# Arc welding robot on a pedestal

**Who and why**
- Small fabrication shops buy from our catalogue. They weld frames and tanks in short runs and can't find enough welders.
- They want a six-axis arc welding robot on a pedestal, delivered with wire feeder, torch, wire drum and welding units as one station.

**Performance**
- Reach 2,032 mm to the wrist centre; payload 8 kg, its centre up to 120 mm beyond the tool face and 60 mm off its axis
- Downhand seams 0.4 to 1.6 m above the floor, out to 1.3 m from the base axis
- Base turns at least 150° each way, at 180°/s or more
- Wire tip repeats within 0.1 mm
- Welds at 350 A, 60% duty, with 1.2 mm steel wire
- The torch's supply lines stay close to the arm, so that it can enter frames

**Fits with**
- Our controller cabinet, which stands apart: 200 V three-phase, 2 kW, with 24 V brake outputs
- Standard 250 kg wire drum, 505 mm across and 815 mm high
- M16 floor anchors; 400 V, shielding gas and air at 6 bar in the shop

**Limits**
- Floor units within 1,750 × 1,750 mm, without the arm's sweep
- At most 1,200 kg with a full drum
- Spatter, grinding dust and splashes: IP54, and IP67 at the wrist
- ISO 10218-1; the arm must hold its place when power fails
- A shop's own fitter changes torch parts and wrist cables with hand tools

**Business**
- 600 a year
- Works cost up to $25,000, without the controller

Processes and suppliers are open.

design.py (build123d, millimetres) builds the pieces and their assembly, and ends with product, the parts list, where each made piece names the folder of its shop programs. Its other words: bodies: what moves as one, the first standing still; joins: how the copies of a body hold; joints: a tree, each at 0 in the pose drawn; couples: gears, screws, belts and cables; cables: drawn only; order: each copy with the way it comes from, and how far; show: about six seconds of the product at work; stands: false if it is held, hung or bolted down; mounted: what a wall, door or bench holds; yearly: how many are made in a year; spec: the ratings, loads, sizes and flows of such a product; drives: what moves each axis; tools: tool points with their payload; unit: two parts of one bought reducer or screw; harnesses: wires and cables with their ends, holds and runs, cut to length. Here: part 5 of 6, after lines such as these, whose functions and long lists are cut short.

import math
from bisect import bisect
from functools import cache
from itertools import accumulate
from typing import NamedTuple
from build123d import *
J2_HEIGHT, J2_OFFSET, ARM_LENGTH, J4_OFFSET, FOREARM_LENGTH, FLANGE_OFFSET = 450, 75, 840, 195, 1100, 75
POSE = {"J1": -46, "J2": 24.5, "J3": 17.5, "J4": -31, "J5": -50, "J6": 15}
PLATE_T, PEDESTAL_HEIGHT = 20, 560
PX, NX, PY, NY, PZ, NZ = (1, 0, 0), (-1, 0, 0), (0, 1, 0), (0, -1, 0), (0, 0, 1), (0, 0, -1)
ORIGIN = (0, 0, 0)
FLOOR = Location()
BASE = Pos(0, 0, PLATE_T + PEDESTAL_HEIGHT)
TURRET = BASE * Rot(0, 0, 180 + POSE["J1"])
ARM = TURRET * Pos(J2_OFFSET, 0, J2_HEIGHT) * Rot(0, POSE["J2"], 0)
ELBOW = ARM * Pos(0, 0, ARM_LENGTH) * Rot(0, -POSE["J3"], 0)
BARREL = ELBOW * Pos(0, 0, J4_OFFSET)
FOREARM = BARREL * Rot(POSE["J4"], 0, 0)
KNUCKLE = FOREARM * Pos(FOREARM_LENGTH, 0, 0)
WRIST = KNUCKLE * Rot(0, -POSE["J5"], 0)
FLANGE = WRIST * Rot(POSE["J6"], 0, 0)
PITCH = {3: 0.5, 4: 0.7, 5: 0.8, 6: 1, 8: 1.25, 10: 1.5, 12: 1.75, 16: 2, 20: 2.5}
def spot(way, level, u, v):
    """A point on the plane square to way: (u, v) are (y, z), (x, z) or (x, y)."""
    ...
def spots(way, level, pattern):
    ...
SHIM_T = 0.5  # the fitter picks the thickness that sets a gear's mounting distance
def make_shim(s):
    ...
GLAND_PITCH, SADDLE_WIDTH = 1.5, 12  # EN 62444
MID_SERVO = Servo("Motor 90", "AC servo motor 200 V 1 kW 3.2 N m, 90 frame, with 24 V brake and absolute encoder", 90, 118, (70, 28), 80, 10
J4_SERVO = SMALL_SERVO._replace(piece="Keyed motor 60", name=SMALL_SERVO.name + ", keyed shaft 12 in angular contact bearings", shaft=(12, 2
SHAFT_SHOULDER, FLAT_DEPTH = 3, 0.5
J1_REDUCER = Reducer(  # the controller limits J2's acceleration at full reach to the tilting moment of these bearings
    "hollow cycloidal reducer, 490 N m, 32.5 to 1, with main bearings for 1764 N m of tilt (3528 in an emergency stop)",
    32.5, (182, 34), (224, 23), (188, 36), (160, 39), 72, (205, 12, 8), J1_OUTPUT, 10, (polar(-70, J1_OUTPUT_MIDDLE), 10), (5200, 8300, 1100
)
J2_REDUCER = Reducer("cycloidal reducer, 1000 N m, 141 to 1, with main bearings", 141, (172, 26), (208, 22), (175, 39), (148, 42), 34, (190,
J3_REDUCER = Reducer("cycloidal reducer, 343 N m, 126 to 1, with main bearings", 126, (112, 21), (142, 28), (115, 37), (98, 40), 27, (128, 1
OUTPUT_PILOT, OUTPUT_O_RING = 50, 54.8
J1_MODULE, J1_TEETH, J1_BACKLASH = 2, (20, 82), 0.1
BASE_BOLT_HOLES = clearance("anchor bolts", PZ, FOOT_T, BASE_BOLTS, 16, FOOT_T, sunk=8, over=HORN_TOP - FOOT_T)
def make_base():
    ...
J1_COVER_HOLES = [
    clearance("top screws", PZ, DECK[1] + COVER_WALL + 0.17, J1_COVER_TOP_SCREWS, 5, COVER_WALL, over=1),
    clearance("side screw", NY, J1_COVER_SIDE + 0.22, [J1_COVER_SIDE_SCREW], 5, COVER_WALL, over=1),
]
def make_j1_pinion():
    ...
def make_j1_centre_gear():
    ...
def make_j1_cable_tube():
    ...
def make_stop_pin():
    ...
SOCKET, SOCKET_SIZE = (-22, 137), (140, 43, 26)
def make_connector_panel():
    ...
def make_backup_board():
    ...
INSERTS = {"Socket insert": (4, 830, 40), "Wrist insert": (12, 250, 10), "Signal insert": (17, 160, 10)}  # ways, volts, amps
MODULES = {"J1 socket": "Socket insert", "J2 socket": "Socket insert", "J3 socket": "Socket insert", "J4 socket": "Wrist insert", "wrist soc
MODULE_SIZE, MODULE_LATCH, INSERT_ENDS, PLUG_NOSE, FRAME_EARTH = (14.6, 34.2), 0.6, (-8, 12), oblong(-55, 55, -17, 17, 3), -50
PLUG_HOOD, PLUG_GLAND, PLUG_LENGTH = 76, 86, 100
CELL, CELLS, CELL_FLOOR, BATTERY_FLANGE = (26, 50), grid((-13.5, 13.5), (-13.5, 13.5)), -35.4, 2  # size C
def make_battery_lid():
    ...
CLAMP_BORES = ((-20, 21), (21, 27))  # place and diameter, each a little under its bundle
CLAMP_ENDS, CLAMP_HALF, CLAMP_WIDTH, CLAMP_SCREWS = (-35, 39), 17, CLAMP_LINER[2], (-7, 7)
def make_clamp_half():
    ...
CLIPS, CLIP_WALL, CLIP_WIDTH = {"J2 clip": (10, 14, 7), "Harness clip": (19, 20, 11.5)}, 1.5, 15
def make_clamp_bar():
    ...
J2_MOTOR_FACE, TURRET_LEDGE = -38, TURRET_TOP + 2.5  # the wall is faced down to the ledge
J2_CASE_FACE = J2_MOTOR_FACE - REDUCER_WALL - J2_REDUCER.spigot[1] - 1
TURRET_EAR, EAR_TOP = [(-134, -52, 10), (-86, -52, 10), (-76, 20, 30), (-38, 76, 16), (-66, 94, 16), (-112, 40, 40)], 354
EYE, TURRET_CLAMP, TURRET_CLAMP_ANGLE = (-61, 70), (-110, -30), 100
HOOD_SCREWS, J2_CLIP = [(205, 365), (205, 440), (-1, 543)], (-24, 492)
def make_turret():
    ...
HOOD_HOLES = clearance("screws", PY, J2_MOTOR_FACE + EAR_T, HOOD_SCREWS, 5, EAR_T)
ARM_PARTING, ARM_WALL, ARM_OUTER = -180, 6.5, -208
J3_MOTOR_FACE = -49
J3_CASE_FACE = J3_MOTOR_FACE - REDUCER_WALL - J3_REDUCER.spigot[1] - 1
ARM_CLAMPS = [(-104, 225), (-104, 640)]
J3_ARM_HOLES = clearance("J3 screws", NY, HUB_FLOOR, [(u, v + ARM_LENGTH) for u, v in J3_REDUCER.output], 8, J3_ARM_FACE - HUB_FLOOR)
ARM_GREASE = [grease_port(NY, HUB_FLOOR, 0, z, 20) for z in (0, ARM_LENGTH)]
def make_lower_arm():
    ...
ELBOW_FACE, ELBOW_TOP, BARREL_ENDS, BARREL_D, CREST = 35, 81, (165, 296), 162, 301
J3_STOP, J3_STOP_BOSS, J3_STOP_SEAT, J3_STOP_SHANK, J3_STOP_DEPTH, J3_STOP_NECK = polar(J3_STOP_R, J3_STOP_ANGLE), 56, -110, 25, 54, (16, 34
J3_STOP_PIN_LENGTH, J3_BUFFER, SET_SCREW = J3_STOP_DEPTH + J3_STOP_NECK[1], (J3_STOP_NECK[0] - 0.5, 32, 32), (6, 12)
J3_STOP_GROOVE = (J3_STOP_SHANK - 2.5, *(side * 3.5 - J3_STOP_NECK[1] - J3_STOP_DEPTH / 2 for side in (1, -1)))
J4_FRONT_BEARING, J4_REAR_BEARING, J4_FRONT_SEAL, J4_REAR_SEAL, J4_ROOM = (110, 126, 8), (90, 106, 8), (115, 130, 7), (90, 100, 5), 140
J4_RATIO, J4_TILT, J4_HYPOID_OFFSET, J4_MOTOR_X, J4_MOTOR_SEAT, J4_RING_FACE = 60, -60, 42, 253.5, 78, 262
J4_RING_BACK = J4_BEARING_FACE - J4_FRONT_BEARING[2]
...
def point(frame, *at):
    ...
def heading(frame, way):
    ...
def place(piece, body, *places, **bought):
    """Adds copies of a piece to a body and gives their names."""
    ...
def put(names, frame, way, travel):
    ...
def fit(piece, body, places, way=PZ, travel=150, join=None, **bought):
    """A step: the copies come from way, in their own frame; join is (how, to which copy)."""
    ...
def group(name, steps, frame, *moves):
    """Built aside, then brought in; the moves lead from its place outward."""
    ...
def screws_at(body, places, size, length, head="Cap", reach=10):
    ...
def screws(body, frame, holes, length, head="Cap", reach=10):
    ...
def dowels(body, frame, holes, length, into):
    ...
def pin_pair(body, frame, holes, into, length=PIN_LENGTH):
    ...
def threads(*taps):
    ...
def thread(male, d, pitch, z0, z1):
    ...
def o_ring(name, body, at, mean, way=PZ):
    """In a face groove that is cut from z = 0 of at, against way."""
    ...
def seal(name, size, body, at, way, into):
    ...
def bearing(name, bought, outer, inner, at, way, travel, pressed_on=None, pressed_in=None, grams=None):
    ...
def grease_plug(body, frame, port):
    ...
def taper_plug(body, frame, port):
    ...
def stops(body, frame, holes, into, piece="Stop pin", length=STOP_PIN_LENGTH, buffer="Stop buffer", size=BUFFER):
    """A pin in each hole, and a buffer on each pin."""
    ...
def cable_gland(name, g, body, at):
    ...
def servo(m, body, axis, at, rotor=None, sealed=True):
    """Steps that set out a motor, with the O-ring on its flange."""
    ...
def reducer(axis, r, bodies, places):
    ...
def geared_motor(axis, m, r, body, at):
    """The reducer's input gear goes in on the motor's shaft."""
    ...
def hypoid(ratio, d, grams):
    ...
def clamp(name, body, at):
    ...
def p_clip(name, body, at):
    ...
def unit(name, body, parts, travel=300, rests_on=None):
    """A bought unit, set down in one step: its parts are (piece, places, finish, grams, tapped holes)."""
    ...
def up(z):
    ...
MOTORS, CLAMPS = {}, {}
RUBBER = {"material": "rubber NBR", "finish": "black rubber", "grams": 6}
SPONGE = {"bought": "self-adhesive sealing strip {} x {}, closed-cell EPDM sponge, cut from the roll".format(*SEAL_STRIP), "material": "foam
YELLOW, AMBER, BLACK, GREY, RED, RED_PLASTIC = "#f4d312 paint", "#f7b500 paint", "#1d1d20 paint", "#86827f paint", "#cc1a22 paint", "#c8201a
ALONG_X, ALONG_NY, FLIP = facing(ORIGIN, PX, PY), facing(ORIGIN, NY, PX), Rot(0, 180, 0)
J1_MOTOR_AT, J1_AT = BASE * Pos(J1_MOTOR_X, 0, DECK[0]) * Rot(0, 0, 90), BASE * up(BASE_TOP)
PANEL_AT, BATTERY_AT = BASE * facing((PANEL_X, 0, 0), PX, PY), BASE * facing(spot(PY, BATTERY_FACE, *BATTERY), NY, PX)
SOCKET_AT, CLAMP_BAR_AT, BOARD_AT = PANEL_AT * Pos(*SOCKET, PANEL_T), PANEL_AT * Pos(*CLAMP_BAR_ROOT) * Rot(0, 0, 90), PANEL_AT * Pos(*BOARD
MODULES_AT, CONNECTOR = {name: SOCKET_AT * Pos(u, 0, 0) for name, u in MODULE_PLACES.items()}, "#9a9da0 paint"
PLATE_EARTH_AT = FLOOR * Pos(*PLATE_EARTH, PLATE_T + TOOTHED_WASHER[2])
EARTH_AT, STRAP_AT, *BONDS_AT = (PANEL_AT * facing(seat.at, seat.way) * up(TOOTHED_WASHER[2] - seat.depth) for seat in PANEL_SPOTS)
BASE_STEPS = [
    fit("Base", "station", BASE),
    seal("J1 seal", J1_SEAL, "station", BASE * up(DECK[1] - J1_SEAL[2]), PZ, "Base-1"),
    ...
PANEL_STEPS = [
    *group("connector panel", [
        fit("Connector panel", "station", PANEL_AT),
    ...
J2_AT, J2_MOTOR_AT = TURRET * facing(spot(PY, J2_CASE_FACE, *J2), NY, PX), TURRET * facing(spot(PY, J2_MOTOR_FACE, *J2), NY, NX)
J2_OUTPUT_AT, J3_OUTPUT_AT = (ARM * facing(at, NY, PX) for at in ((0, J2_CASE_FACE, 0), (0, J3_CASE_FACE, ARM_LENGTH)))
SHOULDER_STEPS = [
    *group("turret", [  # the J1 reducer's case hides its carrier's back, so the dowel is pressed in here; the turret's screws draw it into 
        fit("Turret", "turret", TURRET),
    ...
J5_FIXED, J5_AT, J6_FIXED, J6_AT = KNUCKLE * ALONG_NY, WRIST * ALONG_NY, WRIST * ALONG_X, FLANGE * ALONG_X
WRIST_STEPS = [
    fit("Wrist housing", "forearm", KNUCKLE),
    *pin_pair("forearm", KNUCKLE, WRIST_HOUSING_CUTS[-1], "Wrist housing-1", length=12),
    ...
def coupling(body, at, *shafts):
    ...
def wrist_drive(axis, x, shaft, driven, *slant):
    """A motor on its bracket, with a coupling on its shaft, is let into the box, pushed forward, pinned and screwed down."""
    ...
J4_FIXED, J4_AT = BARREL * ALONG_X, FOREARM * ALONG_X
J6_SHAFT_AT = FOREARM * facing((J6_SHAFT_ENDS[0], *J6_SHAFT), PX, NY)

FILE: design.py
FOREARM_STEPS = [
    fit("Forearm", "forearm", FOREARM),
    fit("Guide bush", "forearm", J4_AT, PZ, 180),
    screws("forearm", J4_AT, GUIDE_BUSH_HOLES, 16, reach=130),
    fit("Guide O-ring", "forearm", J4_AT * up(sum(GUIDE_GROOVE[1:]) / 2), NZ, 60, bought=f"ORING {GUIDE_GROOVE[0]}x{GUIDE_CORD}")
    | {"path": [heading(FOREARM, move) for move in ((-60, 0, 0), (0, -150, 0))]},  # through the empty motor box
    *group("wrist", WRIST_STEPS, FOREARM, (60, 0, 0)),
    screws_at("forearm", [FOREARM * facing(p, NX) for p in spots(PX, BOX_OPENING[1], WRIST_SCREWS)], 5, 25) | {"path": [heading(FOREARM, move) for move in ((-30, 0, 0), (0, -70, 0))]},
    *group("J6 drive shaft", [
        fit("J6 drive shaft", "J6 motor", J6_SHAFT_AT),
        coupling("J6 motor", J6_SHAFT_AT * up(DRIVE_SHAFT_LENGTH - COUPLING_HUB), "J6 drive shaft-1", "J6 hypoid pinion-1"),
    ], FOREARM, (-COUPLING_HUB - 2, 0, 0), (0, -90, 0)),
    *wrist_drive("J5", J5_MOTOR_X, J5_SHAFT, "J5 hypoid pinion-1", (-7, -12, 0)),  # slantwise, under the J6 coupling
    *wrist_drive("J6", J6_MOTOR_X, J6_SHAFT, "J6 drive shaft-1"),
]

J3_AT, J3_MOTOR_AT = ELBOW * facing((0, J3_CASE_FACE, 0), NY, PX), ELBOW * facing((0, J3_MOTOR_FACE, 0), NY, PX)
J4_MOTOR_AT = ELBOW * J4_DRIVE * facing(spot(PY, J4_MOTOR_SEAT, *J4_MOTOR), NY, NX)
INLET_AT, TIE_PLATE_AT = ELBOW * facing(INLET_TAP.points[0], NY), FOREARM * facing((0, TIE_PLATE_SEAT, 0), NY, PX)
UPPER_ARM_STEPS = [
    fit("Elbow housing", "elbow", ELBOW),
    *group("J3 reducer", reducer("J3", J3_REDUCER, ("elbow", "lower arm"), (J3_AT, J3_OUTPUT_AT)), J3_AT, (0, 0, 60)),
    screws("elbow", J3_AT, J3_REDUCER.holes, 35),
    *geared_motor("J3", MID_SERVO, J3_REDUCER, "elbow", J3_MOTOR_AT),
    screws("elbow", J3_MOTOR_AT, MID_SERVO.holes, 18),
    o_ring("Output", "lower arm", J3_OUTPUT_AT * up(J3_REDUCER.carrier[1]), OUTPUT_O_RING),
    *group("J4 spindle", [
        fit("J4 spindle", "forearm", J4_AT),
        dowels("forearm", J4_AT * up(-SPINDLE_COLLAR / 2), J4_SPINDLE_DOWEL, 40, "J4 spindle-1"),
        bearing("J4 front bearing", "thin section bearing 110 x 126 x 8, four-point, 9.8 kN", "elbow", "forearm", J4_FIXED * up(J4_RING_BACK), NZ, 160, grams=160),
    ], J4_AT, (0, 0, 160)),
    fit("J4 retainer", "elbow", J4_FIXED),
    screws("elbow", J4_FIXED, J4_RETAINER_HOLES, 16),
    seal("J4 front seal", J4_FRONT_SEAL, "elbow", J4_FIXED * up(J4_RETAINER_FACE) * FLIP, NZ, "J4 retainer-1"),
    fit("J4 shim", "forearm", J4_AT * up(J4_RING_BACK - SHIM_T), NZ),
    fit("J4 hypoid ring", "forearm", J4_AT, NZ, **hypoid(J4_RATIO, 133, 980)),
    screws("forearm", J4_AT, J4_RING_OWN_HOLES, 25, reach=130),
    *group("J4 motor", [
        *servo(J4_SERVO, "elbow", "J4", J4_MOTOR_AT),
        fit("J4 pinion shim", "J4 motor", J4_MOTOR_AT * up(SHAFT_SHOULDER), PZ, 30),
        fit("J4 hypoid pinion", "J4 motor", J4_MOTOR_AT, PZ, 30, **hypoid(J4_RATIO, 133, 55)),
        screws_at("J4 motor", J4_MOTOR_AT * up(J4_PINION_END), 4, 30),
    ], J4_MOTOR_AT, (0, 0, -100)),
    screws("elbow", J4_MOTOR_AT, J4_SERVO.holes, 12),  # J4's tooth contact and backlash are set now, by the two shims, with the barrel open behind
    *group("forearm", FOREARM_STEPS, BARREL, (60, 0, 0)),
    screws("forearm", J4_AT, J4_RING_HOLES, 50, reach=130),
    bearing("J4 rear bearing", "thin section bearing 90 x 106 x 8, radial, 7 kN", "elbow", "forearm", J4_FIXED * up(J4_COVER_NOSE - J4_REAR_BEARING[2]), NZ, 30, "J4 spindle-1", grams=130),
    *group("J4 rear cover", [
        fit("J4 rear cover", "elbow", J4_FIXED),
        seal("J4 rear seal", J4_REAR_SEAL, "elbow", J4_FIXED * up(J4_COVER_NOSE - 14), PZ, "J4 rear cover-1"),
        fit("Guide tube", "elbow", J4_FIXED * up(GUIDE_TUBE_ENDS[0]), PZ, 40, ("glue", "J4 rear cover-1")),
    ], BARREL, (-730, 0, 0)),
    screws("elbow", J4_FIXED, J4_REAR_COVER_HOLES, 20),
    taper_plug("elbow", J4_FIXED, J4_OUTLET[1]),
    *group("bush keeper", [
        fit("Bush keeper", "elbow", J4_FIXED),
        fit("Cable bush", "elbow", J4_FIXED * Pos(*WRIST_CABLE_HOLE, J4_COVER_BACK - CABLE_BUSH[2] + 0.5), PZ, 20, bought="split rubber cable bush {} x {} x {}".format(*CABLE_BUSH), **RUBBER | {"grams": 1.4}),
    ], BARREL, (-30, 0, 0)),
    screws("elbow", J4_FIXED, KEEPER_HOLES, 16),
    *group("tie plate", [fit("Tie plate", "forearm", TIE_PLATE_AT)], FOREARM, (0, -1, 0), (56, 0, 0), (0, -120, 0)),
    screws("forearm", TIE_PLATE_AT, TIE_PLATE_HOLES, 10, reach=90),
    *grease_plug("elbow", ELBOW, J4_GREASE),
    taper_plug("elbow", ELBOW, J3_OUTLET[1]),
    *stops("elbow", ELBOW, J3_STOP_HOLE, "Elbow housing-1", "J3 stop pin", J3_STOP_PIN_LENGTH, "J3 stop buffer", J3_BUFFER),
    fit("Set screw", "elbow", ELBOW * facing((*J3_STOP_TAP.points[0][:2], J3_STOP[1]), NZ) * up(J3_STOP_GROOVE[0] / 2 + SET_SCREW[1]), PZ, 30, bought="ISO4026 M{}x{}".format(*SET_SCREW)),
    cable_gland("Harness gland", INLET_GLAND, "elbow", INLET_AT),
    fit("Wrist cable grommet", "elbow", ELBOW * Pos(*WRIST_CABLE_WAY, ELBOW_TOP - 1) * FLIP, NZ, 20, bought="rubber grommet {} x {} x {}".format(*WRIST_GROMMET), **RUBBER),
]

FEEDER_PLATE_AT, VALVE_PLATE_AT, VALVE_AT = ELBOW * up(FEEDER_PLATE_Z), ELBOW * up(CREST), ELBOW * up(CREST + VALVE_PLATE_T)
DRESS_BRACKET_PLACE = FEEDER_PLATE_AT * facing((*DRESS_BRACKET_AT, 0), PY, PX)
DRESS_CLAMP_AT = DRESS_BRACKET_PLACE * facing((-DRESS_CLAMP[1], DRESS_BRACKET_GAUGE, 0), PY, NZ)
NECK_AT = FLANGE * facing(ORIGIN, PX, NZ)
TIP_AT, HOSE_CLIP_AT = NECK_AT * NECK_END, ELBOW * Pos(-116, -55, FEEDER_Z[1])
TORCH_NECK = f"water-cooled robot MIG torch neck, 500 A at 100%, {NECK_BEND} degrees, extra long, with insulated jacket, spatter sleeve and nozzle seat"
ROTARY_UNION = "rotary union for a water-cooled robot torch cable, 500 A, endless, with ways for wire, gas and water"


def port_rings(name, mean, pattern, z, way):
    return fit(f"{name} port O-ring", "flange", [NECK_AT * Pos(*p, z + way[2] * PORT_RECESS / 2) for p in pattern], way, 60, bought=f"ORING {mean - PORT_CORD:g}x{PORT_CORD}")


WELDING_GEAR_STEPS = [
    fit("Feeder plate", "elbow", FEEDER_PLATE_AT, PZ, 260),
    screws("elbow", FEEDER_PLATE_AT, FEEDER_PLATE_HOLES, 20),
    fit("Feeder rail", "elbow", [FEEDER_PLATE_AT * Pos(0, y, FEEDER_PLATE_T) for y in FEEDER_RAILS], PZ, 260),
    unit("four-roll robot MIG feeder, 42 V, 500 A", "elbow", [
        ("Feeder case", ELBOW, "black plastic", 5100, FEEDER_TAPS), ("Feeder door", ELBOW, RED, 480), ("Feeder window", ELBOW, "clear", 20),
        ("Feed roll", [ELBOW * facing(p, PY) for p in spots(PY, -FEED_ROLL[1] / 2, FEED_ROLLS)], "steel", 110),
        ("Feeder knob", ELBOW * facing(spot(PY, DOOR_FACE, *DOOR_KNOB), PY), "black plastic", 20),
    ]),
    screws("elbow", FEEDER_PLATE_AT, FEEDER_HOLES, 50),
    fit("Dress bracket", "elbow", DRESS_BRACKET_PLACE, NX, 60),

    screws("elbow", FEEDER_PLATE_AT, DRESS_BRACKET_HOLES, 16),
    fit("Hose clip", "elbow", HOSE_CLIP_AT, join=("glue", "Feeder case-1"), bought="self-adhesive clip for a hose of 6", material="PA6", finish="black plastic", grams=1.5),
    *group("valve plate", [
        fit("Valve plate", "elbow", VALVE_PLATE_AT),
        unit("gas solenoid valve G1/4, 24 V 8 W, with plug", "elbow", [("Valve body", VALVE_AT, "aluminium", 190, VALVE_TAPS), ("Valve coil", VALVE_AT, "steel", 310), ("Valve plug", VALVE_AT, "black plastic", 30)]),
        screws("elbow", VALVE_PLATE_AT, VALVE_HOLES, 12),
    ], ELBOW, (0, 0, 60)),
    screws("elbow", VALVE_PLATE_AT, VALVE_PLATE_HOLES, 16, "Countersunk"),
    unit("touch sensing unit, 24 V, in a die-cast box", "elbow", [("Junction box", VALVE_AT, "#b4b2a8 paint", 950)]),
    screws("elbow", VALVE_AT, JUNCTION_HOLES, 10),
    fit("Wrist liner", "wrist", J6_FIXED, NZ, 120),
    screws("wrist", J6_FIXED, WRIST_LINER_HOLES, 10, "Countersunk"),
    fit("Torch adapter", "flange", J6_AT),
    screws("flange", J6_AT, TORCH_ADAPTER_HOLES, 16),
    *group("torch mount", [
        fit("Torch mount", "flange", NECK_AT),
        *group("neck holder", [
            fit("Neck holder", "flange", NECK_AT),
            dowels("flange", NECK_AT, HOLDER_DOWELS._replace(way=PZ), 8, "Neck holder-1"),
            *pin_pair("flange", NECK_AT, NECK_PINS, "Neck holder-1"),
            fit("Torch insulator", "flange", NECK_AT),
            dowels("flange", NECK_AT, INSULATOR_DOWELS[1], 8, "Torch insulator-1"),
        ], J6_AT, (0, 0, -190)),
        fit("Torch washer", "flange", NECK_AT),
        fit("Holder nut", "flange", NECK_AT * up(WASHER_FACE), PZ, 40, bought="brass lock nut M32x1.5, EN 50262, 36 across flats, 5 high", finish="brass", grams=14, threads=[thread(False, *HOLDER_THREAD[:2], 0, HOLDER_NUT[2])]),
        port_rings("Gas", GAS_O_RING, [(0, 0)], HOLDER_BACK, NZ),
        port_rings("Water", WATER_O_RING, WATER_PORTS, HOLDER_BACK, NZ),
        put([
            *place("Cable head", "flange", NECK_AT, bought=ROTARY_UNION, finish="brass", grams=420),
            *place("Cable spindle", "wrist", J6_FIXED * Rot(0, 0, UNION_ANGLE), bought=ROTARY_UNION, finish="brass", grams=190),
        ], NECK_AT, NZ, 120),
        screws("flange", NECK_AT, CABLE_HEAD_HOLES, 50, reach=60),
    ], J6_AT, (0, 0, 40)),
    *[screws("flange", NECK_AT, hole, 12, "Countersunk") for hole in TORCH_MOUNT_HOLES],
    *group("torch neck", [
        {"put": [
            *place("Torch neck", "flange", NECK_AT, bought=TORCH_NECK, material="copper", finish="#3a2a26 paint", grams=720, threads=[
                {"male": False, "d": STUB_THREAD[0], "pitch": STUB_THREAD[1], "from": point(NECK_END, 0, 0, STUB_ENDS[1]), "to": point(NECK_END, 0, 0, STUB_ENDS[0] - 2)},
            ]),
            *place("Spatter sleeve", "flange", NECK_AT, bought=TORCH_NECK, finish="black rubber", grams=45),
            *place("Nozzle seat", "flange", TIP_AT, bought=TORCH_NECK, finish="white plastic", grams=5, threads=[thread(True, *NOZZLE_THREAD, NOZZLE_START, SEAT_ENDS[1])]),
        ]},
        fit("Neck O-ring", "flange", NECK_AT * up(sum(NECK_GROOVE[1:]) / 2), NZ, 10, bought=f"ORING {NECK_GROOVE[0]}x{NECK_CORD}"),
        port_rings("Water", WATER_O_RING, WATER_PORTS, HOLDER_END + PORT_RECESS, NZ),
        {"put": place("Neck nut", "flange", NECK_AT), "along": "Torch neck-1"},  # 30 N m
    ], J6_AT, (0, 0, 50)),
    {"put": place("Neck boot", "flange", NECK_AT, bought="insulating boot for a torch neck's nut, silicone rubber", material="silicone", finish="black rubber", flexible=True, grams=18), "in_place": "threaded"},
    fit("Tip holder", "flange", TIP_AT, PZ, 30),
    {"put": place("Neck liner", "flange", NECK_AT, bought="spiral steel wire liner 2 x 4.5", finish="steel", flexible=True, grams=40), "in_place": "threaded"},
    fit("Contact tip", "flange", TIP_AT, PZ, 30),
    fit("Nozzle", "flange", TIP_AT * up(NOZZLE_START), PZ, 80),
]

COVER_STEPS = [  # the clamps are closed on cables that lie untwisted at each axis's zero
    *p_clip("J2 clip", "turret", TURRET * facing(spot(PY, J2_MOTOR_FACE, *J2_CLIP), PY, PX)),
    *clamp("turret", "turret", TURRET * Pos(*TURRET_CLAMP, EAR_TOP + CLAMP_HALF) * Rot(0, 0, TURRET_CLAMP_ANGLE) * ALONG_X),
    *[step for name, (x, z) in zip(("lower", "upper"), ARM_CLAMPS) for step in clamp(name, "lower arm", ARM * facing((x - CLAMP_HALF, ARM_PARTING, z), NZ, NY))],
    *[fit("Dress clamp", "elbow", DRESS_CLAMP_AT * Rot(0, 0, angle), way, 60, bought="half of a pipe clamp DIN 3015-1, group 4, 26.9, polypropylene", finish="black plastic", grams=14) for angle, way in ((180, PZ), (0, PY))],
    screws("elbow", DRESS_CLAMP_AT, DRESS_CLAMP_HOLES, 50),
    fit("J1 cover", "station", BASE, NX, 220),
    *[screws("station", BASE, holes, 10, "Button") for holes in J1_COVER_HOLES],
    fit("J2 hood", "turret", TURRET, PY, 220),
    screws("turret", TURRET, HOOD_HOLES, 12, "Button"),
    *[fit(name, "elbow", ELBOW, PY, join=("glue", "Elbow housing-1"), **SPONGE) for name in ("J3 cover seal", "J4 cap seal")],
    fit("J3 cover", "elbow", ELBOW, PY),
    screws("elbow", ELBOW, J3_COVER_HOLES, 16),
    fit("J4 motor cap", "elbow", ELBOW, PY),
    *[screws("elbow", ELBOW, holes, 16) for holes in J4_CAP_HOLES],
    fit("Cap plate", "elbow", ELBOW * facing((0, J4_CAP_FACE + GLUE_LINE + BLUE_PLATE_T, 0), NY, PX), NZ, 20, ("glue", "J4 motor cap-1")),
    fit("Cover gasket", "forearm", FOREARM * facing((0, BOX_RIM + GASKET_REBATE, 0), NY, PX)),
    fit("Forearm cover", "forearm", FOREARM, NY),
    screws("forearm", FOREARM, FOREARM_COVER_HOLES, 8),
    fit("Base plug", "station", SOCKET_AT * up(SOCKET_SIZE[2]), PZ, 40, ("press", "Base socket-1"), bought="heavy-duty plug 24 B with gland M32, snap-in frame and six crimp modules", finish=CONNECTOR, grams=520),
]

ON_PLATE = FLOOR * up(PLATE_T)
POST_AT, DRUM_AT, DUCT_AT = (ON_PLATE * Pos(*p) for p in (POST, DRUM, DUCT))
POST_HEAD_AT, HOOD_AT, PEDESTAL_TOP_AT = POST_AT * up(POST_HEIGHT - POST_PLATE_T), DRUM_AT * up(DRUM_HEIGHT + HOOD_HEIGHT), BASE * up(-PEDESTAL_TOP_T)
CLEANER_AT = POST_AT * up(POST_HEIGHT)
OUTLET_BUSHES_AT = [HOOD_AT * up(HOOD_T + OUTLET_HEIGHT), HOOD_AT * up(HOOD_T + OUTLET_FOOT) * FLIP]
PEDESTAL_WASHER, DRESS_GLAND_AT = (17, 30, 3), ON_PLATE * up(PEDESTAL_FOOT_T) * facing(DRESS_INLET.points[0], PX, PY)
ORDER = [
    fit("Station plate", "station", FLOOR),
    fit("Cable duct", "station", DUCT_AT, join=("weld", "Station plate-1")),
    fit("Duct end", "station", DUCT_AT * ALONG_NY, PZ, join=("weld", "Cable duct-1")),
    *group("drum ring", [
        fit("Drum ring foot", "station", DRUM_AT),
        fit("Drum ring", "station", DRUM_AT * up(DRUM_FOOT_T), join=("weld", "Drum ring foot-1")),
    ], FLOOR, (0, 0, 100)),
    screws("station", DRUM_AT, DRUM_FOOT_HOLES, 12, "Button"),
    *group("pedestal", [
        fit("Pedestal foot", "station", ON_PLATE),
        fit("Pedestal column", "station", ON_PLATE * up(PEDESTAL_FOOT_T), join=("weld", "Pedestal foot-1")),
        fit("Pedestal top", "station", PEDESTAL_TOP_AT, join=("weld", "Pedestal column-1")),
        cable_gland("Dress gland", DRESS_GLAND, "station", DRESS_GLAND_AT),
        fit("Gland nut", "station", DRESS_GLAND_AT * up(-PEDESTAL_WALL - DRESS_NUT[2]), NZ, 20, bought="brass lock nut M40x1.5, EN 50262, 46 across flats, 5 high", finish="steel", grams=22, threads=[thread(False, DRESS_NUT[0], GLAND_PITCH, 0, DRESS_NUT[2])])
        | {"path": [[-PEDESTAL / 2, 0, 0], [0, 0, -120]]},
    ], FLOOR, (0, 0, 150)),
    fit("Washer M16", "station", [ON_PLATE * Pos(p) for p in PEDESTAL_FOOT_HOLES.points], bought="ISO7089 M16"),
    screws("station", ON_PLATE * up(PEDESTAL_WASHER[2]), PEDESTAL_FOOT_HOLES, 40),
    dowels("station", PEDESTAL_TOP_AT, PEDESTAL_TOP_CUTS[-1], 24, "Pedestal top-1"),
    *group("base", BASE_STEPS, FLOOR, (0, 0, 60)),
    screws("station", BASE, BASE_BOLT_HOLES, 40),
    *SHOULDER_STEPS,
    *group("upper arm", UPPER_ARM_STEPS, ELBOW, (0, 150, 0)),
    screws("lower arm", ARM, J3_ARM_HOLES, 30),
    *[step for port in ARM_GREASE for step in grease_plug("lower arm", ARM, port)],
    *WELDING_GEAR_STEPS,
    unit("torch water cooler, 230 V, 1.2 kW", "station", [
        ("Cooler chassis", FLOOR, BLACK, 7500), ("Cooler case", FLOOR, "#b5101f paint", 20000), ("Cooler handle", Pos(COOLER[0] + 40, (COOLER[2] + COOLER[3]) / 2, COOLER[5]), "black plastic", 180),
        ("Cooler switch", facing((COOLER[0] + 2, *COOLER_SWITCH), NX, PY), RED_PLASTIC, 10),
    ], 500, "Station plate-1"),
    unit("welding power source, 400 V, 350 A, with robot interface and a 230 V outlet for its cooler", "station", [
        ("Source case", FLOOR, BLACK, 51000), ("Source lid", FLOOR, RED, 3000), ("Source knob", [facing(p, NX) for p in spots(PX, SOURCE_KNOB_X, SOURCE_KNOBS)], RED_PLASTIC, 10),
    ], 500, "Station plate-1"),
    *PANEL_STEPS,
    *COVER_STEPS,
    *group("cleaner post", [
        fit("Post foot", "station", POST_AT),
        fit("Post tube", "station", POST_AT * up(POST_PLATE_T), join=("weld", "Post foot-1")),
        fit("Post head", "station", POST_HEAD_AT, join=("weld", "Post tube-1")),
    ], FLOOR, (0, 400, 0)),
    screws("station", POST_AT, POST_FOOT_HOLES, 25),
    unit("torch cleaning station with reamer and cutter", "station", [
        ("Torch cleaner", CLEANER_AT, YELLOW, 12500, CLEANER_TAPS), ("Cleaner head", CLEANER_AT, "steel", 2500), ("Cleaner regulator", CLEANER_AT, "aluminium", 260),
    ]),
    screws("station", POST_HEAD_AT, POST_HEAD_HOLES, 25),
    unit("bulk drum of MIG filler ER70S-6, 1.2 mm, 250 kg when full", "station", [
        ("Wire drum", DRUM_AT, "#d98a4c paint", 7500), ("Wire coil", DRUM_AT, "steel", 170000), ("Drum chime", DRUM_AT * up(DRUM_HEIGHT) * Rot(0, 0, 96), "zinc steel", 1500),
    ], 600, "Station plate-1"),
    *group("drum hood", [
        fit("Drum hood", "station", HOOD_AT * FLIP),
        fit("Wire outlet", "station", HOOD_AT * up(HOOD_T), join=("weld", "Drum hood-1")),
        *[fit("Outlet bush", "station", at, PZ, 30, ("press", "Wire outlet-1")) for at in OUTLET_BUSHES_AT],
    ], FLOOR, (0, 0, 100)),
    {"put": place("Clamp band", "station", DRUM_AT * up(DRUM_HEIGHT) * Rot(0, 0, 60), bought="lever-lock clamp band for a drum of 505", finish="zinc steel", flexible=True, grams=210), "in_place": "opened"},
]
JOINS += [["Clamp band-1", held, "clamp"] for held in ("Drum hood-1", "Drum chime-1")]
JOINS += [["Neck boot-1", "Neck nut-1", "press"]]

# ---------------------------------------------------------------- wiring
# The controller's cabinet holds the six amplifiers, the brake outputs and the two-channel stop circuit, which cuts amplifiers and brakes.
# 200 V three-phase, amplifier to motor: J1 and J2 10 A (30 peak) and J3 5.5 A (17), each on a module of 40 A; J4 to J6 2.6 A (8), on the modules of 10 A.
# 24 V, brake outputs to the brakes, beside their motors' phases: 0.9 A for J1 and J2, 0.5 A for J3, 0.3 A for the others.
# 5 V, 0.15 A each, and a serial pair, from the servo card through the backup board to each encoder, in its screened cable.
# Each screen's drain wire has a pole of its own; the board joins them, earths them through its pillars, and hands them on to the controller cable's screen.
# Protective earth comes in on the leading contact of the socket's frame, goes to the panel and the base, and by a strap to the station's plate.
# 6 V, under 1 mA, from four cells through the board's fuse and diode to the encoders, in the same cables.
# Welding current, 350 A at 60%, from the power source through three cables of 25 mm2 to the feeder, and on through the torch cable.
# 42 V 4 A for the feeder's motor, and 24 V 0.5 A for touch sensing and the gas valve, from the power source through the control cable.
# 400 V three-phase, 25 A, from the shop's isolator to the power source, and 230 V 2 A from the source's outlet to the cooler.
# Arc start, set values and touch sensing pass between controller and power source by the link; the controller's 24 V, 0.5 A, and the shop's air at 6 bar work the cleaner.
# J1 to J3 are fed by loose fine-stranded cores in slippery sleeves, which take J1's twist in the height of base and turret
MOTOR_CABLES = {130: (2.5, "M17 6", "M12 8", 10, 0.9), 90: (1.5, "M12 power 6", "M8 6", 5.5, 0.5), 60: (0.34, "Micro-Fit 2x3", "JST GH 6", 2.6, 0.3)}  # mm2, plugs, amps
WRIST_CABLE_D = 5
ENCODER_CABLE_D, ENCODER_COLOURS = 4.5, ("red", "black", "orange", "blue", "white", "grey")  # the last is the sleeved drain wire
POWER_CORES = (("U", "brown"), ("V", "black"), ("W", "grey"), ("PE", "green-yellow"), ("BK+", "red"), ("BK-", "blue"))


def encoder_nets(axis):
    return ["+5V", "GND", "VBAT", f"{axis}_REQ", f"{axis}_XREQ", "SCREEN"]


BIG_AXES, WRIST_AXES, FOREARM_AXES = ["J1", "J2", "J3"], ["J4", "J5", "J6"], ["J5", "J6"]
ARM_AXES = BIG_AXES[1:] + WRIST_AXES
ENCODER_PINS = [net for axis in ARM_AXES for net in encoder_nets(axis)]
LINK_PINS = ["+5V", "GND", *[net for axis in POSE for net in encoder_nets(axis)[3:5]], "SCREEN", "SCREEN"]


def end(on, by, frame, at, out, **ways):
    return {"on": on, "by": by, "at": point(frame, *at), "out": heading(frame, out), **{key: heading(frame, way) for key, way in ways.items()}}


def hold(frame, at, along, **how):
    return {"at": point(frame, *at), "along": heading(frame, along), **how}


def clamped(bore):
    return {name: hold(at, (CLAMP_BORES[bore][0], 0, 0), PZ, by=grips[bore]) for name, (at, grips) in CLAMPS.items()}


def clipped(name):
    _, reach, height = CLIPS[name]
    return hold(PLACES[name][0], (reach, 0, height), PY, by=f"{name}-1")


def led(frame, *points):
    return [point(frame, *p) for p in points]


def motor_plugs(axis, power_exit=None, encoder_exit=None):
    m, at, (stator, _, _, encoder) = MOTORS[axis]
    plugs = zip(("power", "encoder"), (stator if m.frame >= 80 else encoder, encoder), MOTOR_CABLES[m.frame][1:3], m.sockets, (power_exit, encoder_exit))
    return {f"{axis} {name}": end(on, by, at, mouth, PX, row=PZ if way in (PY, NY) else PY, **({"exit": way} if way else {})) | {"fitted_in_place": True} for name, on, by, mouth, way in plugs}


def motor_cables(axis, power_ends, encoder_ends):
    """An axis's jacketed cables; an end is its name and the axes that share its plug, six poles each."""
    section, _, _, amps, brake = MOTOR_CABLES[MOTORS[axis][0].frame]
    poles = lambda ends, pin: [str(6 * axes.index(axis) + pin + 1) for _, axes in ends]
    power = [[f"{axis}_{net}", *poles(power_ends, pin), colour, (amps, amps, amps, 0, brake, brake)[pin]] for pin, (net, colour) in enumerate(POWER_CORES)]
    signal = [[net, *poles(encoder_ends, pin), colour, 0.15 if pin < 2 else 0.01] for pin, (net, colour) in enumerate(zip(encoder_nets(axis), ENCODER_COLOURS))]
    power_cable = {"kind": f"6x{section} robot torsion cable", "d": WRIST_CABLE_D, "from": power_ends[0][0], "to": power_ends[1][0], "cores": power}
    encoder_cable = {"kind": "6x0.14 screened robot torsion cable", "d": ENCODER_CABLE_D, "from": encoder_ends[0][0], "to": encoder_ends[1][0], "cores": signal}
    return [power_cable, encoder_cable] if axis in WRIST_AXES else [encoder_cable]


def motor_cores(axis):
    """A big motor's phases and earth come from its own module, and its brake's pair from the poles that J4 leaves free."""
    section, _, _, amps, brake = MOTOR_CABLES[MOTORS[axis][0].frame]
    poles = [f"{axis} socket.{k}" for k in (1, 2, 3, 4)] + [f"J4 socket.{2 * BIG_AXES.index(axis) + k}" for k in (7, 8)]
    sizes = [(section, amps)] * 3 + [(section, 0)] + [(0.5, brake)] * 2
    return [[f"{axis}_{net}", pole, f"{axis} power.{pin + 1}", f"{mm2} mm2 flex {colour}", load] for pin, ((net, colour), pole, (mm2, load)) in enumerate(zip(POWER_CORES, poles, sizes))]


def at_motor(axis):
    return (f"{axis} power", [axis]), (f"{axis} encoder", [axis])


def at_base(axis):
    return ("wrist socket", FOREARM_AXES) if axis in FOREARM_AXES else (f"{axis} socket", [axis]), ("board", ARM_AXES) if axis in ARM_AXES else ("J1 board", [axis])


def sleeved(*via):
    return {"via": list(via), "cover": "sleeve"}


def insert_end(module):
    name, (ways, _, amps) = MODULES[module], INSERTS[MODULES[module]]
    copy = [other for other in MODULES if MODULES[other] == name].index(module) + 1
    return end("Base socket-1", f"heavy-duty {ways}", MODULES_AT[module], (0, 0, INSERT_ENDS[0]), NZ) | {"drawn": f"{name}-{copy}", "amps": amps}


def in_gland(name, g):
    return hold(PLACES[name][0], (0, 0, g.height - SADDLE_WIDTH / 2), PZ, by=f"{name}-1")


# The J5 and J6 cables wear first. They part at two plug pairs under the J3 cover, and are renewed from there and from the forearm's box
# The pairs are of two families, so that the 200 V plug cannot enter the encoders' socket.
ELBOW_PLUGS = {"elbow power": ("Micro-Fit 2x6", (72, -41.5, 5)), "elbow encoders": ("Nano-Fit 2x6", (118, -58, 9))}
AT_ELBOW = [(name, FOREARM_AXES) for name in ELBOW_PLUGS]


def elbow_plugs(out):
    return {name: end("Elbow housing-1", by, ELBOW, at, out, row=PX) | {"fitted_in_place": True} for name, (by, at) in ELBOW_PLUGS.items()}


def cables_from_base(axis):
    return motor_cables(axis, *zip(at_base(axis), AT_ELBOW if axis in FOREARM_AXES else at_motor(axis)))


J1_PLUGS, POWER_MODULES = motor_plugs("J1", NY, NY), list(MODULES)[:-1]
MOTOR_HARNESS = {
    "name": "Motors", "after": "Source case-1",
    "ends": {
        **{module: insert_end(module) for module in POWER_MODULES}, "board": {"board": "Backup board-1", "ref": "J1"}, "J1 power": J1_PLUGS["J1 power"],
        **motor_plugs("J2", NY, NY), **motor_plugs("J3", PZ), **motor_plugs("J4"), **elbow_plugs(NZ),
    },
    "holds": {**clamped(0), "gather": hold(BASE, (95, -30, 125), (1, 0, 0.5)), "base": clipped("Harness clip"), "clip": clipped("J2 clip"), "inlet": in_gland("Harness gland", INLET_GLAND)},
    "runs": [
        *[[module, length, "gather"] for module, length in zip(POWER_MODULES, (80, 74, 72, 74, 80))],
        sleeved("gather", 290, *led(BASE, (55, 10, 105), (25, 65, 95), (-20, 96, 66)), "J1 power"),
        ["gather", 185, *led(BASE, (78, -30, 60), (58, -22, 16), (26, -8, 20)), "base"],
        sleeved("board", 220, *led(BASE, (95, 45, 40), (55, 20, 10), (24, -2, 20)), "base"),
        sleeved("base", 460, *led(BASE, (12, 16, 190)), *led(TURRET, (-2, -21, 325)), "clip"),
        sleeved("clip", 185, point(TURRET, -16, 25, 535), "J2 power"),
        ["clip", 215, point(TURRET, -8, 45, 528), "J2 encoder"],
        sleeved("base", 645, *led(BASE, (16, -10, 190)), *led(TURRET, (-16, -6, 325), (-22, 0, 440), (-65, 55, 455)), "turret"),
        sleeved("turret", 610, *led(TURRET, (-68, -145, 380), (10, -250, 420)), *led(ARM, (-75, -235, 80)), "lower", 420, "upper", 665, *led(ARM, (-90, -230, 790), (50, -290, 850)), *led(ELBOW, (195, -180, 40)), "inlet"),
        sleeved("inlet", 255, *led(ELBOW, (170, -22, 35), (115, -25, 15)), "J3 power"),
        ["inlet", 285, *led(ELBOW, (202, -52, 48), (150, 0, 45), (105, 50, 25)), "J3 encoder"],
        ["inlet", 272, *led(ELBOW, (208, -55, 48), (205, 30, 73)), "J4 power"],
        ["inlet", 262, *led(ELBOW, (205, -55, 52), (205, 30, 83)), "J4 encoder"],
        ["inlet", 250, "elbow power"],
        ["inlet", 260, *led(ELBOW, (200, -55, 44), (165, -25, 15), (130, -28, -16)), "elbow encoders"],
    ],
    "wires": [core for axis in BIG_AXES for core in motor_cores(axis)],
    "cables": [cable for axis in ARM_AXES for cable in cables_from_base(axis)],
}
SOCKET_EARTH = {
    "name": "Socket earth", "after": "Backup board-1",
    "ends": {"frame": end("Base socket-1", "ferrule", SOCKET_AT, (FRAME_EARTH, 0, INSERT_ENDS[0]), NZ), "earth": end("Connector panel-1", "ring M5", EARTH_AT, ORIGIN, PY, row=PZ)},
    "runs": [["frame", 110, point(PANEL_AT, -62, 108, -35), "earth"]],
    "wires": [["PE", "frame.1", "earth.1", "2.5 mm2 green-yellow"]],
}
J1_ENCODER = {
    "name": "J1 encoder", "after": "Source case-1",
    "ends": {"J1 board": {"board": "Backup board-1", "ref": "J4"}, "J1 encoder": J1_PLUGS["J1 encoder"]},
    "runs": [["J1 board", 305, *led(BASE, (90, 80, 70), (20, 80, 26)), "J1 encoder"]],
    "cables": cables_from_base("J1"),
}
WRIST_HARNESS = {
    "name": "Wrist motors", "after": "Source case-1",
    "ends": {**{name: plug | {"mates": f"Motors.{name}"} for name, plug in elbow_plugs(PZ).items()}, **motor_plugs("J5", NZ, NZ), **motor_plugs("J6")},
    "holds": {
        "grommet": hold(ELBOW, (*WRIST_CABLE_WAY, ELBOW_TOP - 5), PZ, by="Wrist cable grommet-1"),
        "bush": hold(BARREL, (J4_COVER_BACK - CABLE_BUSH[2] / 2, *WRIST_CABLE_HOLE), PX, by="Cable bush-1"),
        "plate": hold(FOREARM, (658, TIE_PLATE_SEAT - TIE_PLATE_T - 6, -34.5), PX, tie="Tie plate-1", after="Tie plate-1"),
    },
    "runs": [
        *[[name, length, "grommet"] for name, length in zip(ELBOW_PLUGS, (78, 83))],
        sleeved("grommet", 118, "bush"),
        sleeved("bush", 580, "plate"),
        ["plate", 115, *led(FOREARM, (705, -50, -34)), "J6 power"],
        ["plate", 110, *led(FOREARM, (705, -45, -28)), "J6 encoder"],
        ["plate", 201, *led(FOREARM, (702, -34, -35), (760, -62, -40)), "J5 power"],
        ["plate", 196, *led(FOREARM, (702, -29, -37), (760, -52, -40)), "J5 encoder"],
    ],
    "cables": [cable for axis in FOREARM_AXES for cable in motor_cables(axis, *zip(AT_ELBOW, at_motor(axis)))],
}
ENCODER_LINK = {
    "name": "Encoder link", "after": "Backup board-1",
    "ends": {"socket": insert_end("signal socket"), "board": {"board": "Backup board-1", "ref": "J2"}},
    "runs": [{"via": ["socket", 85, "board"], "cover": "twisted"}],
    "wires": [[net, f"socket.{k + 1}", f"board.{k + 1}", ("AWG22 red", "AWG22 black")[k] if k < 2 else ("AWG26 blue", "AWG26 white")[k % 2], 0.9 if k < 2 else 0.01] for k, net in enumerate(LINK_PINS)],
}

BATTERY_LEADS = {
    "name": "Battery", "after": "Battery case-1",
    "ends": {"cells": end("Battery case-1", "lead", BATTERY_AT, (0, 20, CELL_FLOOR - 3), NZ, row=PX) | {"pitch": 4}, "board": {"board": "Backup board-1", "ref": "J3"}},
    "runs": [{"via": ["cells", 240, *led(BASE, (75, -20, 160), (100, 60, 135)), "board"], "cover": "twisted"}],
    "wires": [["BAT", "cells.1", "board.1", "AWG24 red", 0.01], ["GND", "cells.2", "board.2", "AWG24 black", 0.01]],
}

# line: kind, diameter, colour, end fitting
DRESS = {
    **{line: ("robot torsion cable for welding current", 10, "black", "screw") for line in POWER_LINES}, "control": ("robot torsion cable for the feeder", 9, "black", "M17 12"),
    "gas": ("robot torsion gas hose", 6, "black", "fitting"), "feed": ("robot torsion water hose", 8, "black", "fitting"), "return": ("robot torsion water hose", 8, "red", "fitting"),
}
FEEDER_BACK, THREADED = FEEDER_X[0] - 16, {"fitted_in_place": True}
WELDING_DRESS = {
    "name": "Welding dress", "after": "Source case-1",
    "ends": {
        **{f"{line} in": end("Source case-1", DRESS[line][3], FLOOR, (SOURCE_BACK + 14, *SOURCE_PORTS[line]), PX) | THREADED for line in (*POWER_LINES, "control", "gas")},
        **{f"{line} in": end("Cooler chassis-1", "fitting", FLOOR, (COOLER[0] - 24, *at), NX) | THREADED for line, at in COOLER_PORTS.items()},
        **{f"{line} out": end("Feeder case-1", DRESS[line][3], ELBOW, (FEEDER_BACK, *FEEDER_PORTS[line]), NX) for line in (*POWER_LINES, "control", "feed", "return")},
        "gas out": end("Valve body-1", "fitting", VALVE_AT, (VALVE[0] - 46, VALVE[1], 13), NX),
    },
    "holds": {
        **clamped(1), "pedestal": in_gland("Dress gland", DRESS_GLAND), "split": hold(FLOOR, (285, 220, 130), (0, 1, 0.1)), "fan": hold(DRESS_CLAMP_AT, ORIGIN, PZ, by="Dress clamp-2"),
        "lid": hold(HOSE_CLIP_AT, (0, 0, HOSE_CLIP_HEIGHT), PX, by="Hose clip-1"),
    },
    "runs": [
        *[[f"{line} in", length, [380, SOURCE_PORTS[line][0] - 110, SOURCE_PORTS[line][1] - 20], "split"] for line, length in zip((*POWER_LINES, "control", "gas"), (560, 605, 655, 650, 620))],
        *[
            [f"{line} in", length, [front, 345, COOLER_PORTS[line][1] - 90], [front + 10, lane - 25, 110], *[[x, lane, PLATE_T + 8] for x in (-290, 0, 225)], [275, lane - 55, 75], "split"]
            for line, length, front, lane in (("feed", 1290, -410, 430), ("return", 1280, -410, 395))
        ],  # under the cooler
        {"via": ["split", 275, [292, 60, 115], "pedestal"], "cover": "ties"},
        sleeved("pedestal", 1300, [90, 0, 95], [0, 0, 220], *led(BASE, (-13, 2, 0), (-13, 2, 190)), *led(TURRET, (6, 12, 325), (-20, 40, 430), (-80, 80, 445)), "turret"),
        {"via": [
            "turret", 665, *led(TURRET, (-105, -150, 390), (0, -285, 430)), *led(ARM, (-95, -265, 85)), "lower", 420, "upper",
            1130, *led(ARM, (-135, -225, 770), (-240, -262, 790), (-320, -225, 660), (-270, -120, 560), (-185, -50, 680)), "fan",
        ], "cover": "ties"},
        *[["fan", length, point(ELBOW, -205, FEEDER_PORTS[line][0], 135), f"{line} out"] for line, length in zip(POWER_LINES, (158, 150, 154))],
        *[["fan", length, point(ELBOW, *at), f"{line} out"] for line, length, at in (("control", 330, (-310, -65, 215)), ("feed", 420, (-335, -90, 200)), ("return", 520, (-375, -105, 235)))],
        ["fan", 480, *led(ELBOW, (-300, -55, 200), (-240, -50, 295)), "lid", 350, point(ELBOW, 80, 35, 314), "gas out"],
    ],
    "cables": [{"kind": f"{colour} {kind}", "d": d, "colour": colour, "from": f"{line} in", "to": f"{line} out"} for line, (kind, d, colour, _) in DRESS.items()],
}
TORCH_LINES = (("water-cooled power hose", 9), ("water-cooled power hose", 9), ("gas hose", 8), ("wire liner hose", 8))
TORCH_CABLE = {
    "name": "Torch cable", "after": "Cable head-1",
    "ends": {"feeder": end("Feeder case-1", "fitting", BARREL, (FEEDER_X[1] + 14, 0, 0), PX) | THREADED, "torch": end("Cable spindle-1", "fitting", J6_FIXED, (0, 0, UNION_ENDS[0]), NZ)},
    "runs": [{"via": ["feeder", 1165, *led(FOREARM, (160, 0, 0), (500, 0, 0), (MOUTH_WALL[1], 0, 0), (1000, 12, 28), (1085, 14, 48)), *led(WRIST, (15, 4, 8), (FLANGE_OFFSET, 0, 0)), "torch"], "cover": "sleeve"}],
    "cables": [{"kind": f"black robot torsion {kind}", "d": d, "from": "feeder", "to": "torch"} for kind, d in TORCH_LINES],
}


def lead(name, kind, d, first, second, *via):
    return {"name": name, "ends": {"a": first, "b": second}, "runs": [["a", *via, "b"]], "cables": [{"kind": kind, "d": d, "from": "a", "to": "b"}]}


def at_source(port, by):
    return end("Source case-1", by, FLOOR, (SOURCE_BACK + 14, *SOURCE_PORTS[port]), PX)


def supply(name, kind, d, first, x, *via):
    """A line that leaves over the plate's far edge, to the shop's services or the controller"""
    return lead(name, kind, d, first, {"by": "open", "at": [x, 1240, PLATE_T + d / 2 + 1], "out": list(NY)}, *via)


HARNESSES = [
    MOTOR_HARNESS, SOCKET_EARTH, J1_ENCODER, WRIST_HARNESS, ENCODER_LINK, BATTERY_LEADS, WELDING_DRESS, TORCH_CABLE,
    lead("Controller cable", "black robot connection cable, its encoder pairs screened apart", 20, end("Base socket-1", f"heavy-duty {sum(INSERTS[name][0] for name in MODULES.values())}", SOCKET_AT, (0, 0, SOCKET_SIZE[2] + PLUG_LENGTH), PZ) | {"drawn": "Base plug-1"},
         {"by": "open", "at": [480, 900, PLATE_T + 11], "out": list(NY)}, 1380, [400, 80, 690], [430, 260, 600], [480, 480, 250], [480, 720, 40]),
    {
        "name": "Earth strap", "after": "Source case-1",
        "ends": {"panel": end("Connector panel-1", "ring M5", STRAP_AT, ORIGIN, NY, row=PZ), "plate": end("Station plate-1", "ring M5", PLATE_EARTH_AT, ORIGIN, NY, row=PZ)},
        "runs": [["panel", 730, [186, -76, 570], [184, -76, 120], [245, -60, 50], "plate"]],
        "wires": [["PE", "panel.1", "plate.1", "6 mm2 green-yellow"]],
    },
    supply("Work lead", "black welding cable", 16, at_source("work", "mould"), 200, 640, [370, 900, 150], [280, 1060, 35]),
    supply("Source mains", "black mains cable H07RN-F 4G4", 16, at_source("mains", "mould"), 420, 750, [410, 900, 400], [420, 1060, 50]),
    supply("Source link", "black screened fieldbus cable", 7, at_source("link", "M12 5"), 370, 620, [390, 910, 310], [370, 1080, 40]),
    supply("Gas supply", "black gas hose", 8, at_source("gas supply", "fitting"), 320, 590, [345, 910, 250], [325, 1090, 40]),
    lead("Cooler mains", "black mains cable H07RN-F 3G1", 9, at_source("cooler", "mould"), end("Cooler case-1", "mould", FLOOR, (COOLER[1] + 14, *COOLER_MAINS), PX), 260, [345, 615, 400]),
    supply("Cleaner air", "blue PU hose 8x5", 8, end("Cleaner regulator-1", "fitting", CLEANER_AT, Vector(REGULATOR) + (36, 0, -22), NZ), -60, 1010, [-70, 1000, 600], [-60, 1020, 130]),
    supply("Cleaner control", "black sensor cable", 6, end("Torch cleaner-1", "M12 8", CLEANER_AT, (73, *CLEANER_SOCKET), PX), -20, 810, [-35, 1010, 560], [-20, 1040, 110]),
    lead("Sensing lead", "black sensor cable", 6, end("Feeder case-1", "M12 4", ELBOW, (FEEDER_BACK, *FEEDER_PORTS["sense"]), NX), end("Junction box-1", "mould", VALVE_AT, (JUNCTION[0] - 18, -32, 42), NX),
         385, *led(ELBOW, (-212, -105, 295), (-120, -100, 312))),
    lead("Valve lead", "black sensor cable", 5, end("Junction box-1", "mould", VALVE_AT, (JUNCTION[0] - 18, 12, 42), NX), end("Valve plug-1", "mould", VALVE_AT, (VALVE[0] - 72, VALVE[1], 52), NX),
         165, point(VALVE_AT, 65, 40, 46)),
    lead("Gas hose", "black gas hose", 6, end("Valve body-1", "fitting", VALVE_AT, (VALVE[0] + 46, VALVE[1], 13), PX), end("Feeder case-1", "fitting", ELBOW, spot(PY, DOOR_FACE, *FEEDER_GAS), PY),
         400, *led(ELBOW, (310, 92, 310), (255, 108, 275), (110, 85, 185))),
]
CONDUIT_WAY = [
    ["elbow", point(BARREL, FEEDER_X[0] - 14, -2, 0), heading(ELBOW, NX)], ["elbow", point(ELBOW, -341, 15, 76), heading(ELBOW, (-0.45, 0, -0.9))],
    ["station", [-2, -86, 1300], [0.3, -0.25, -0.9]], ["station", [210, -185, 1132], [1, -0.25, 0]], ["station", [442, -210, 1283], [0.55, 0.1, 0.8]],
    ["station", [666, -43, 1533], [0.75, 0.6, 0]], ["station", point(OUTLET_BUSHES_AT[0], 0, 0, OUTLET_BUSH_HEAD), list(NZ)],
]
CONDUITS = [  # the wire where it leaves the tip, its conduit, and the conduit's two end sleeves
    {"d": WIRE_D, "finish": "steel", "through": [["flange", point(TIP_AT, 0, 0, z), heading(TIP_AT, PZ)] for z in (TIP_THREAD[0], TIP_END + 15)]},
    {"d": CONDUIT_D, "finish": "#2f55c8 plastic", "through": [*CONDUIT_WAY, ["station", point(OUTLET_BUSHES_AT[1], 0, 0, OUTLET_BUSH_HEAD - 12), list(NZ)]]},
    *[{"d": 24, "finish": "black rubber", "through": ends} for ends in (CONDUIT_WAY[:2], CONDUIT_WAY[-2:])],
]

# ---------------------------------------------------------------- made pieces, axes and drives
STEEL, ALLOY, ALUMINIUM, CAST_ALUMINIUM = "mild steel S235", "alloy steel 42CrMo4", "aluminium 6061-T6", "aluminium A356"
MADE = [
    ("cast iron", BLACK, ["Base"]),
    ("ductile iron", YELLOW, ["Turret", "Lower arm"]),
    (CAST_ALUMINIUM, YELLOW, ["Elbow housing", "Forearm"]),
    (CAST_ALUMINIUM, BLACK, ["Wrist housing", "Wrist body"]),
    ("ABS", "#f4d312 plastic", ["J2 hood", "J3 cover", "Forearm cover"]),
    ("ABS", "#1d1d20 plastic", ["J1 cover", "Battery lid", "J4 motor cap"]),
    ("case-hardening steel 16MnCr5", "steel", ["J1 pinion", "J1 centre gear"]),
    (ALLOY, "blackened steel", ["J4 spindle", "J5 hub", "Tool flange", "Stop pin", "J3 stop pin"]),
    (ALLOY, "steel", ["Transfer shaft"]),
    ("steel C45", "blackened steel", ["J1 cable tube"]),
    ("steel C45", "steel", ["J6 drive shaft", "Pinion sleeve", "Pinion gland", "Transfer lock ring"]),
    (ALUMINIUM, "#1d1d20 anodised", ["J4 retainer", "J4 rear cover", "J5 retainer", "J6 retainer", "Wrist cap", "Torch adapter", "Torch mount", "Bush keeper"]),
    (ALUMINIUM, "aluminium", ["Guide tube", "Motor bracket", "Clamp bar"]),
    ("aluminium 5052-H32", "#5078b8 paint", ["Cap plate"]),
    ("acetal (POM)", "black plastic", ["Clamp half", "Guide bush", "Wrist liner", "Outlet bush"]),
    ("foam", "black rubber", ["Cover gasket"]),
    ("phenolic laminate", "#45444a plastic", ["Feeder rail"]),
    ("phenolic laminate", "black plastic", ["Torch insulator", "Torch washer"]),
    ("brass C360", "brass", ["Neck holder", "Neck nut"]),
    ("copper", "copper", ["Tip holder", "Contact tip", "Nozzle"]),
    (STEEL, BLACK, ["Connector panel", "Feeder plate", "Valve plate", "Dress bracket"]),
    (STEEL, AMBER, ["Station plate", "Pedestal foot", "Pedestal column", "Pedestal top"]),
    (STEEL, GREY, ["Cable duct", "Duct end", "Drum ring", "Drum ring foot", "Post foot", "Post tube", "Post head"]),
    ("stainless steel 304", "stainless steel", ["Drum hood", "Wire outlet", "Tie plate", "J4 shim", "J5 shim", "J6 shim", "J4 pinion shim"]),
    ("FR4", "green", ["Backup board"]),
]
PLANNED_THREADS = {
    "Wrist housing": threads(GLAND_TAPS), "Pinion gland": [thread(True, *GLAND_THREAD, GLAND_BACK, GLAND_NOSE)],
    "J5 hub": [thread(False, *LOCK_THREAD, *LOCK_THREAD_ENDS)], "Transfer lock ring": [thread(True, *LOCK_THREAD, *LOCK_RING_ENDS)],
    "Neck holder": [thread(True, *HOLDER_THREAD, HOLDER_END)], "Neck nut": [thread(False, *HOLDER_THREAD[:2], *NUT_THREAD)],
    "Tip holder": [*threads(TIP_HOLDER_TAP), thread(True, *STUB_THREAD, *STUB_ENDS)], "Contact tip": [thread(True, 8, PITCH[8], *TIP_THREAD)],
}
PIECES = {
    name: {"folder": name.lower().replace(" ", "_"), "material": material, "finish": finish, **({"threads": PLANNED_THREADS[name]} if name in PLANNED_THREADS else {})}
    for material, finish, names in MADE for name in names
}

# on, moves, frame, direction; rated and peak N m, degrees a second
AXES = {
    "J1": ("station", "turret", TURRET, PZ, 490, 1225, 210),
    "J2": ("turret", "lower arm", ARM * Pos(0, J2_CASE_FACE, 0), PY, 950, 2500, 210),
    "J3": ("lower arm", "elbow", ELBOW * Pos(0, J3_CASE_FACE, 0), NY, 343, 857, 220),
    "J4": ("elbow", "forearm", BARREL * Pos(BARREL_ENDS[1], 0, 0), PX, 27, 80, 430),
    "J5": ("forearm", "wrist", KNUCKLE * Pos(0, -J5_BEARING_AT, 0), NY, 27, 60, 450),
    "J6": ("wrist", "flange", WRIST * Pos(J6_BEARING_AT, 0, 0), PX, 12, 30, 720),
}
# shaft: on, frame, direction, what it is geared to, ratio, its wheel and the other, and whether these are of one bought unit
SHAFTS = {
    "J1 input": ("station", J1_AT, PZ, "J1", J1_REDUCER.ratio, "J1 reducer input-1", "J1 reducer carrier-1", True),
    "J1 motor": ("station", J1_MOTOR_AT, PZ, "J1 input", -J1_TEETH[1] / J1_TEETH[0], "J1 pinion-1", "J1 centre gear-1", False),
    "J2 motor": ("turret", J2_MOTOR_AT, NZ, "J2", J2_REDUCER.ratio, "J2 reducer input-1", "J2 reducer carrier-1", True),
    "J3 motor": ("elbow", J3_MOTOR_AT, NZ, "J3", J3_REDUCER.ratio, "J3 reducer input-1", "J3 reducer carrier-1", True),
    "J4 motor": ("elbow", J4_MOTOR_AT, PZ, "J4", J4_RATIO, "J4 hypoid pinion-1", "J4 hypoid ring-1", True),
    "J5 motor": ("forearm", MOTORS["J5"][1], PZ, "J5", J5_RATIO, "J5 hypoid pinion-1", "J5 hypoid ring-1", True),
    "transfer shaft": ("wrist", J5_AT * up(J5_BEARING_AT), PZ, "J6", -1, "Transfer mitre-1", "Flange mitre-1", False),
    "J6 motor": ("forearm", MOTORS["J6"][1], PZ, "transfer shaft", J6_RATIO, "J6 hypoid pinion-1", "J6 hypoid ring-1", True),  # it also turns with J5, by the same ratio
}


def hinge(name, on, moves, frame, way):
    return {"name": name, "type": "hinge", "on": on, "moves": moves, "at": point(frame, *ORIGIN), "axis": heading(frame, way)}


WELD_CYCLE = [
    ((22, -5, -41.5, 16.5, 12, -9.5), 1),  # down to the seam
    ((29, -9, -47, 20.5, 12, -10.5), 0.7), ((37, -12, -50, 22, 11.5, -7), 0.7), ((46, -13, -51.5, 23, 11, -1), 0.7),  # 600 of straight seam
    ((51.5, -9.5, -47.5, 24, 1.5, -140), 0.6),  # over to a boss
    ((48, -3, -39, 27.5, 5.5, -45), 0.5), ((42, -4, -40, 24.5, 4, 45), 0.5), ((44, -12, -50, 22.5, 3, 135), 0.5),  # round it
    ((30, -15, -15, 60, 40, 60), 0.7), ((0, 0, 0, 0, 0, 0), 0.7),  # clear of the work, and home
]
SHIELDING_GAS = {"of": "argon", "bar": 0.2, "in": point(NECK_AT, 3.1, 0, HOLDER_BACK + 2), "out": point(TIP_AT, 6, 0, TIP_END), "bore": 1.5}
COOLANT = {"of": "water", "bar": 3, **{mouth: point(NECK_AT, *p, HOLDER_BACK + 2) for mouth, p in zip(("in", "out"), WATER_PORTS)}, "bore": 4}
ARM_GRAMS, STATION_GRAMS = 180000, 780000


def copies(piece, shape):
    return [at * shape for at in PLACES[piece]]


if __name__ == "__main__":
    assembly = Compound(children=[
        *copies("Base", make_base()),  # Base
        *copies("J1 centre gear", make_j1_centre_gear()),  # J1 centre gear
        *copies("J1 cable tube", make_j1_cable_tube()),  # J1 cable tube
        *copies("J1 pinion", make_j1_pinion()),  # J1 pinion
        *copies("Battery lid", make_battery_lid()),  # Battery lid
        *copies("Connector panel", make_connector_panel()),  # Connector panel
        *copies("Backup board", make_backup_board()),  # Backup board
        *copies("Clamp bar", make_clamp_bar()),  # Clamp bar
        *copies("Clamp half", make_clamp_half()),  # Clamp half
        *copies("Turret", make_turret()),  # Turret
        *copies("Lower arm", make_lower_arm()),  # Lower arm
        *copies("Stop pin", make_stop_pin()),  # Stop pin
        *copies("J3 stop pin", make_j3_stop_pin()),  # J3 stop pin
        *copies("Wrist housing", make_wrist_housing()),  # Wrist housing
        *copies("J5 retainer", make_j5_retainer()),  # J5 retainer
        *copies("J5 hub", make_j5_hub()),  # J5 hub
        *copies("Transfer lock ring", make_transfer_lock_ring()),  # Transfer lock ring
        *copies("J5 shim", make_shim(J5_SHIM)),  # J5 shim
        *copies("Pinion sleeve", make_pinion_sleeve()),  # Pinion sleeve
        *copies("Pinion gland", make_pinion_gland()),  # Pinion gland
        *copies("Transfer shaft", make_transfer_shaft()),  # Transfer shaft
        *copies("J6 shim", make_shim(J6_SHIM)),  # J6 shim
        *copies("Wrist cap", make_wrist_cap()),  # Wrist cap
        *copies("Wrist body", make_wrist_body()),  # Wrist body
        *copies("Tool flange", make_tool_flange()),  # Tool flange
        *copies("J6 retainer", make_j6_retainer()),  # J6 retainer
        *copies("Wrist liner", make_wrist_liner()),  # Wrist liner
        *copies("Forearm", make_forearm()),  # Forearm
        *copies("Guide bush", make_guide_bush()),  # Guide bush
        *copies("J6 drive shaft", make_j6_drive_shaft()),  # J6 drive shaft
        *copies("Coupling", make_coupling()),  # Coupling
        *copies("Motor bracket", make_motor_bracket()),  # Motor bracket
        *copies("Elbow housing", make_elbow_housing()),  # Elbow housing
        *copies("J4 spindle", make_j4_spindle()),  # J4 spindle
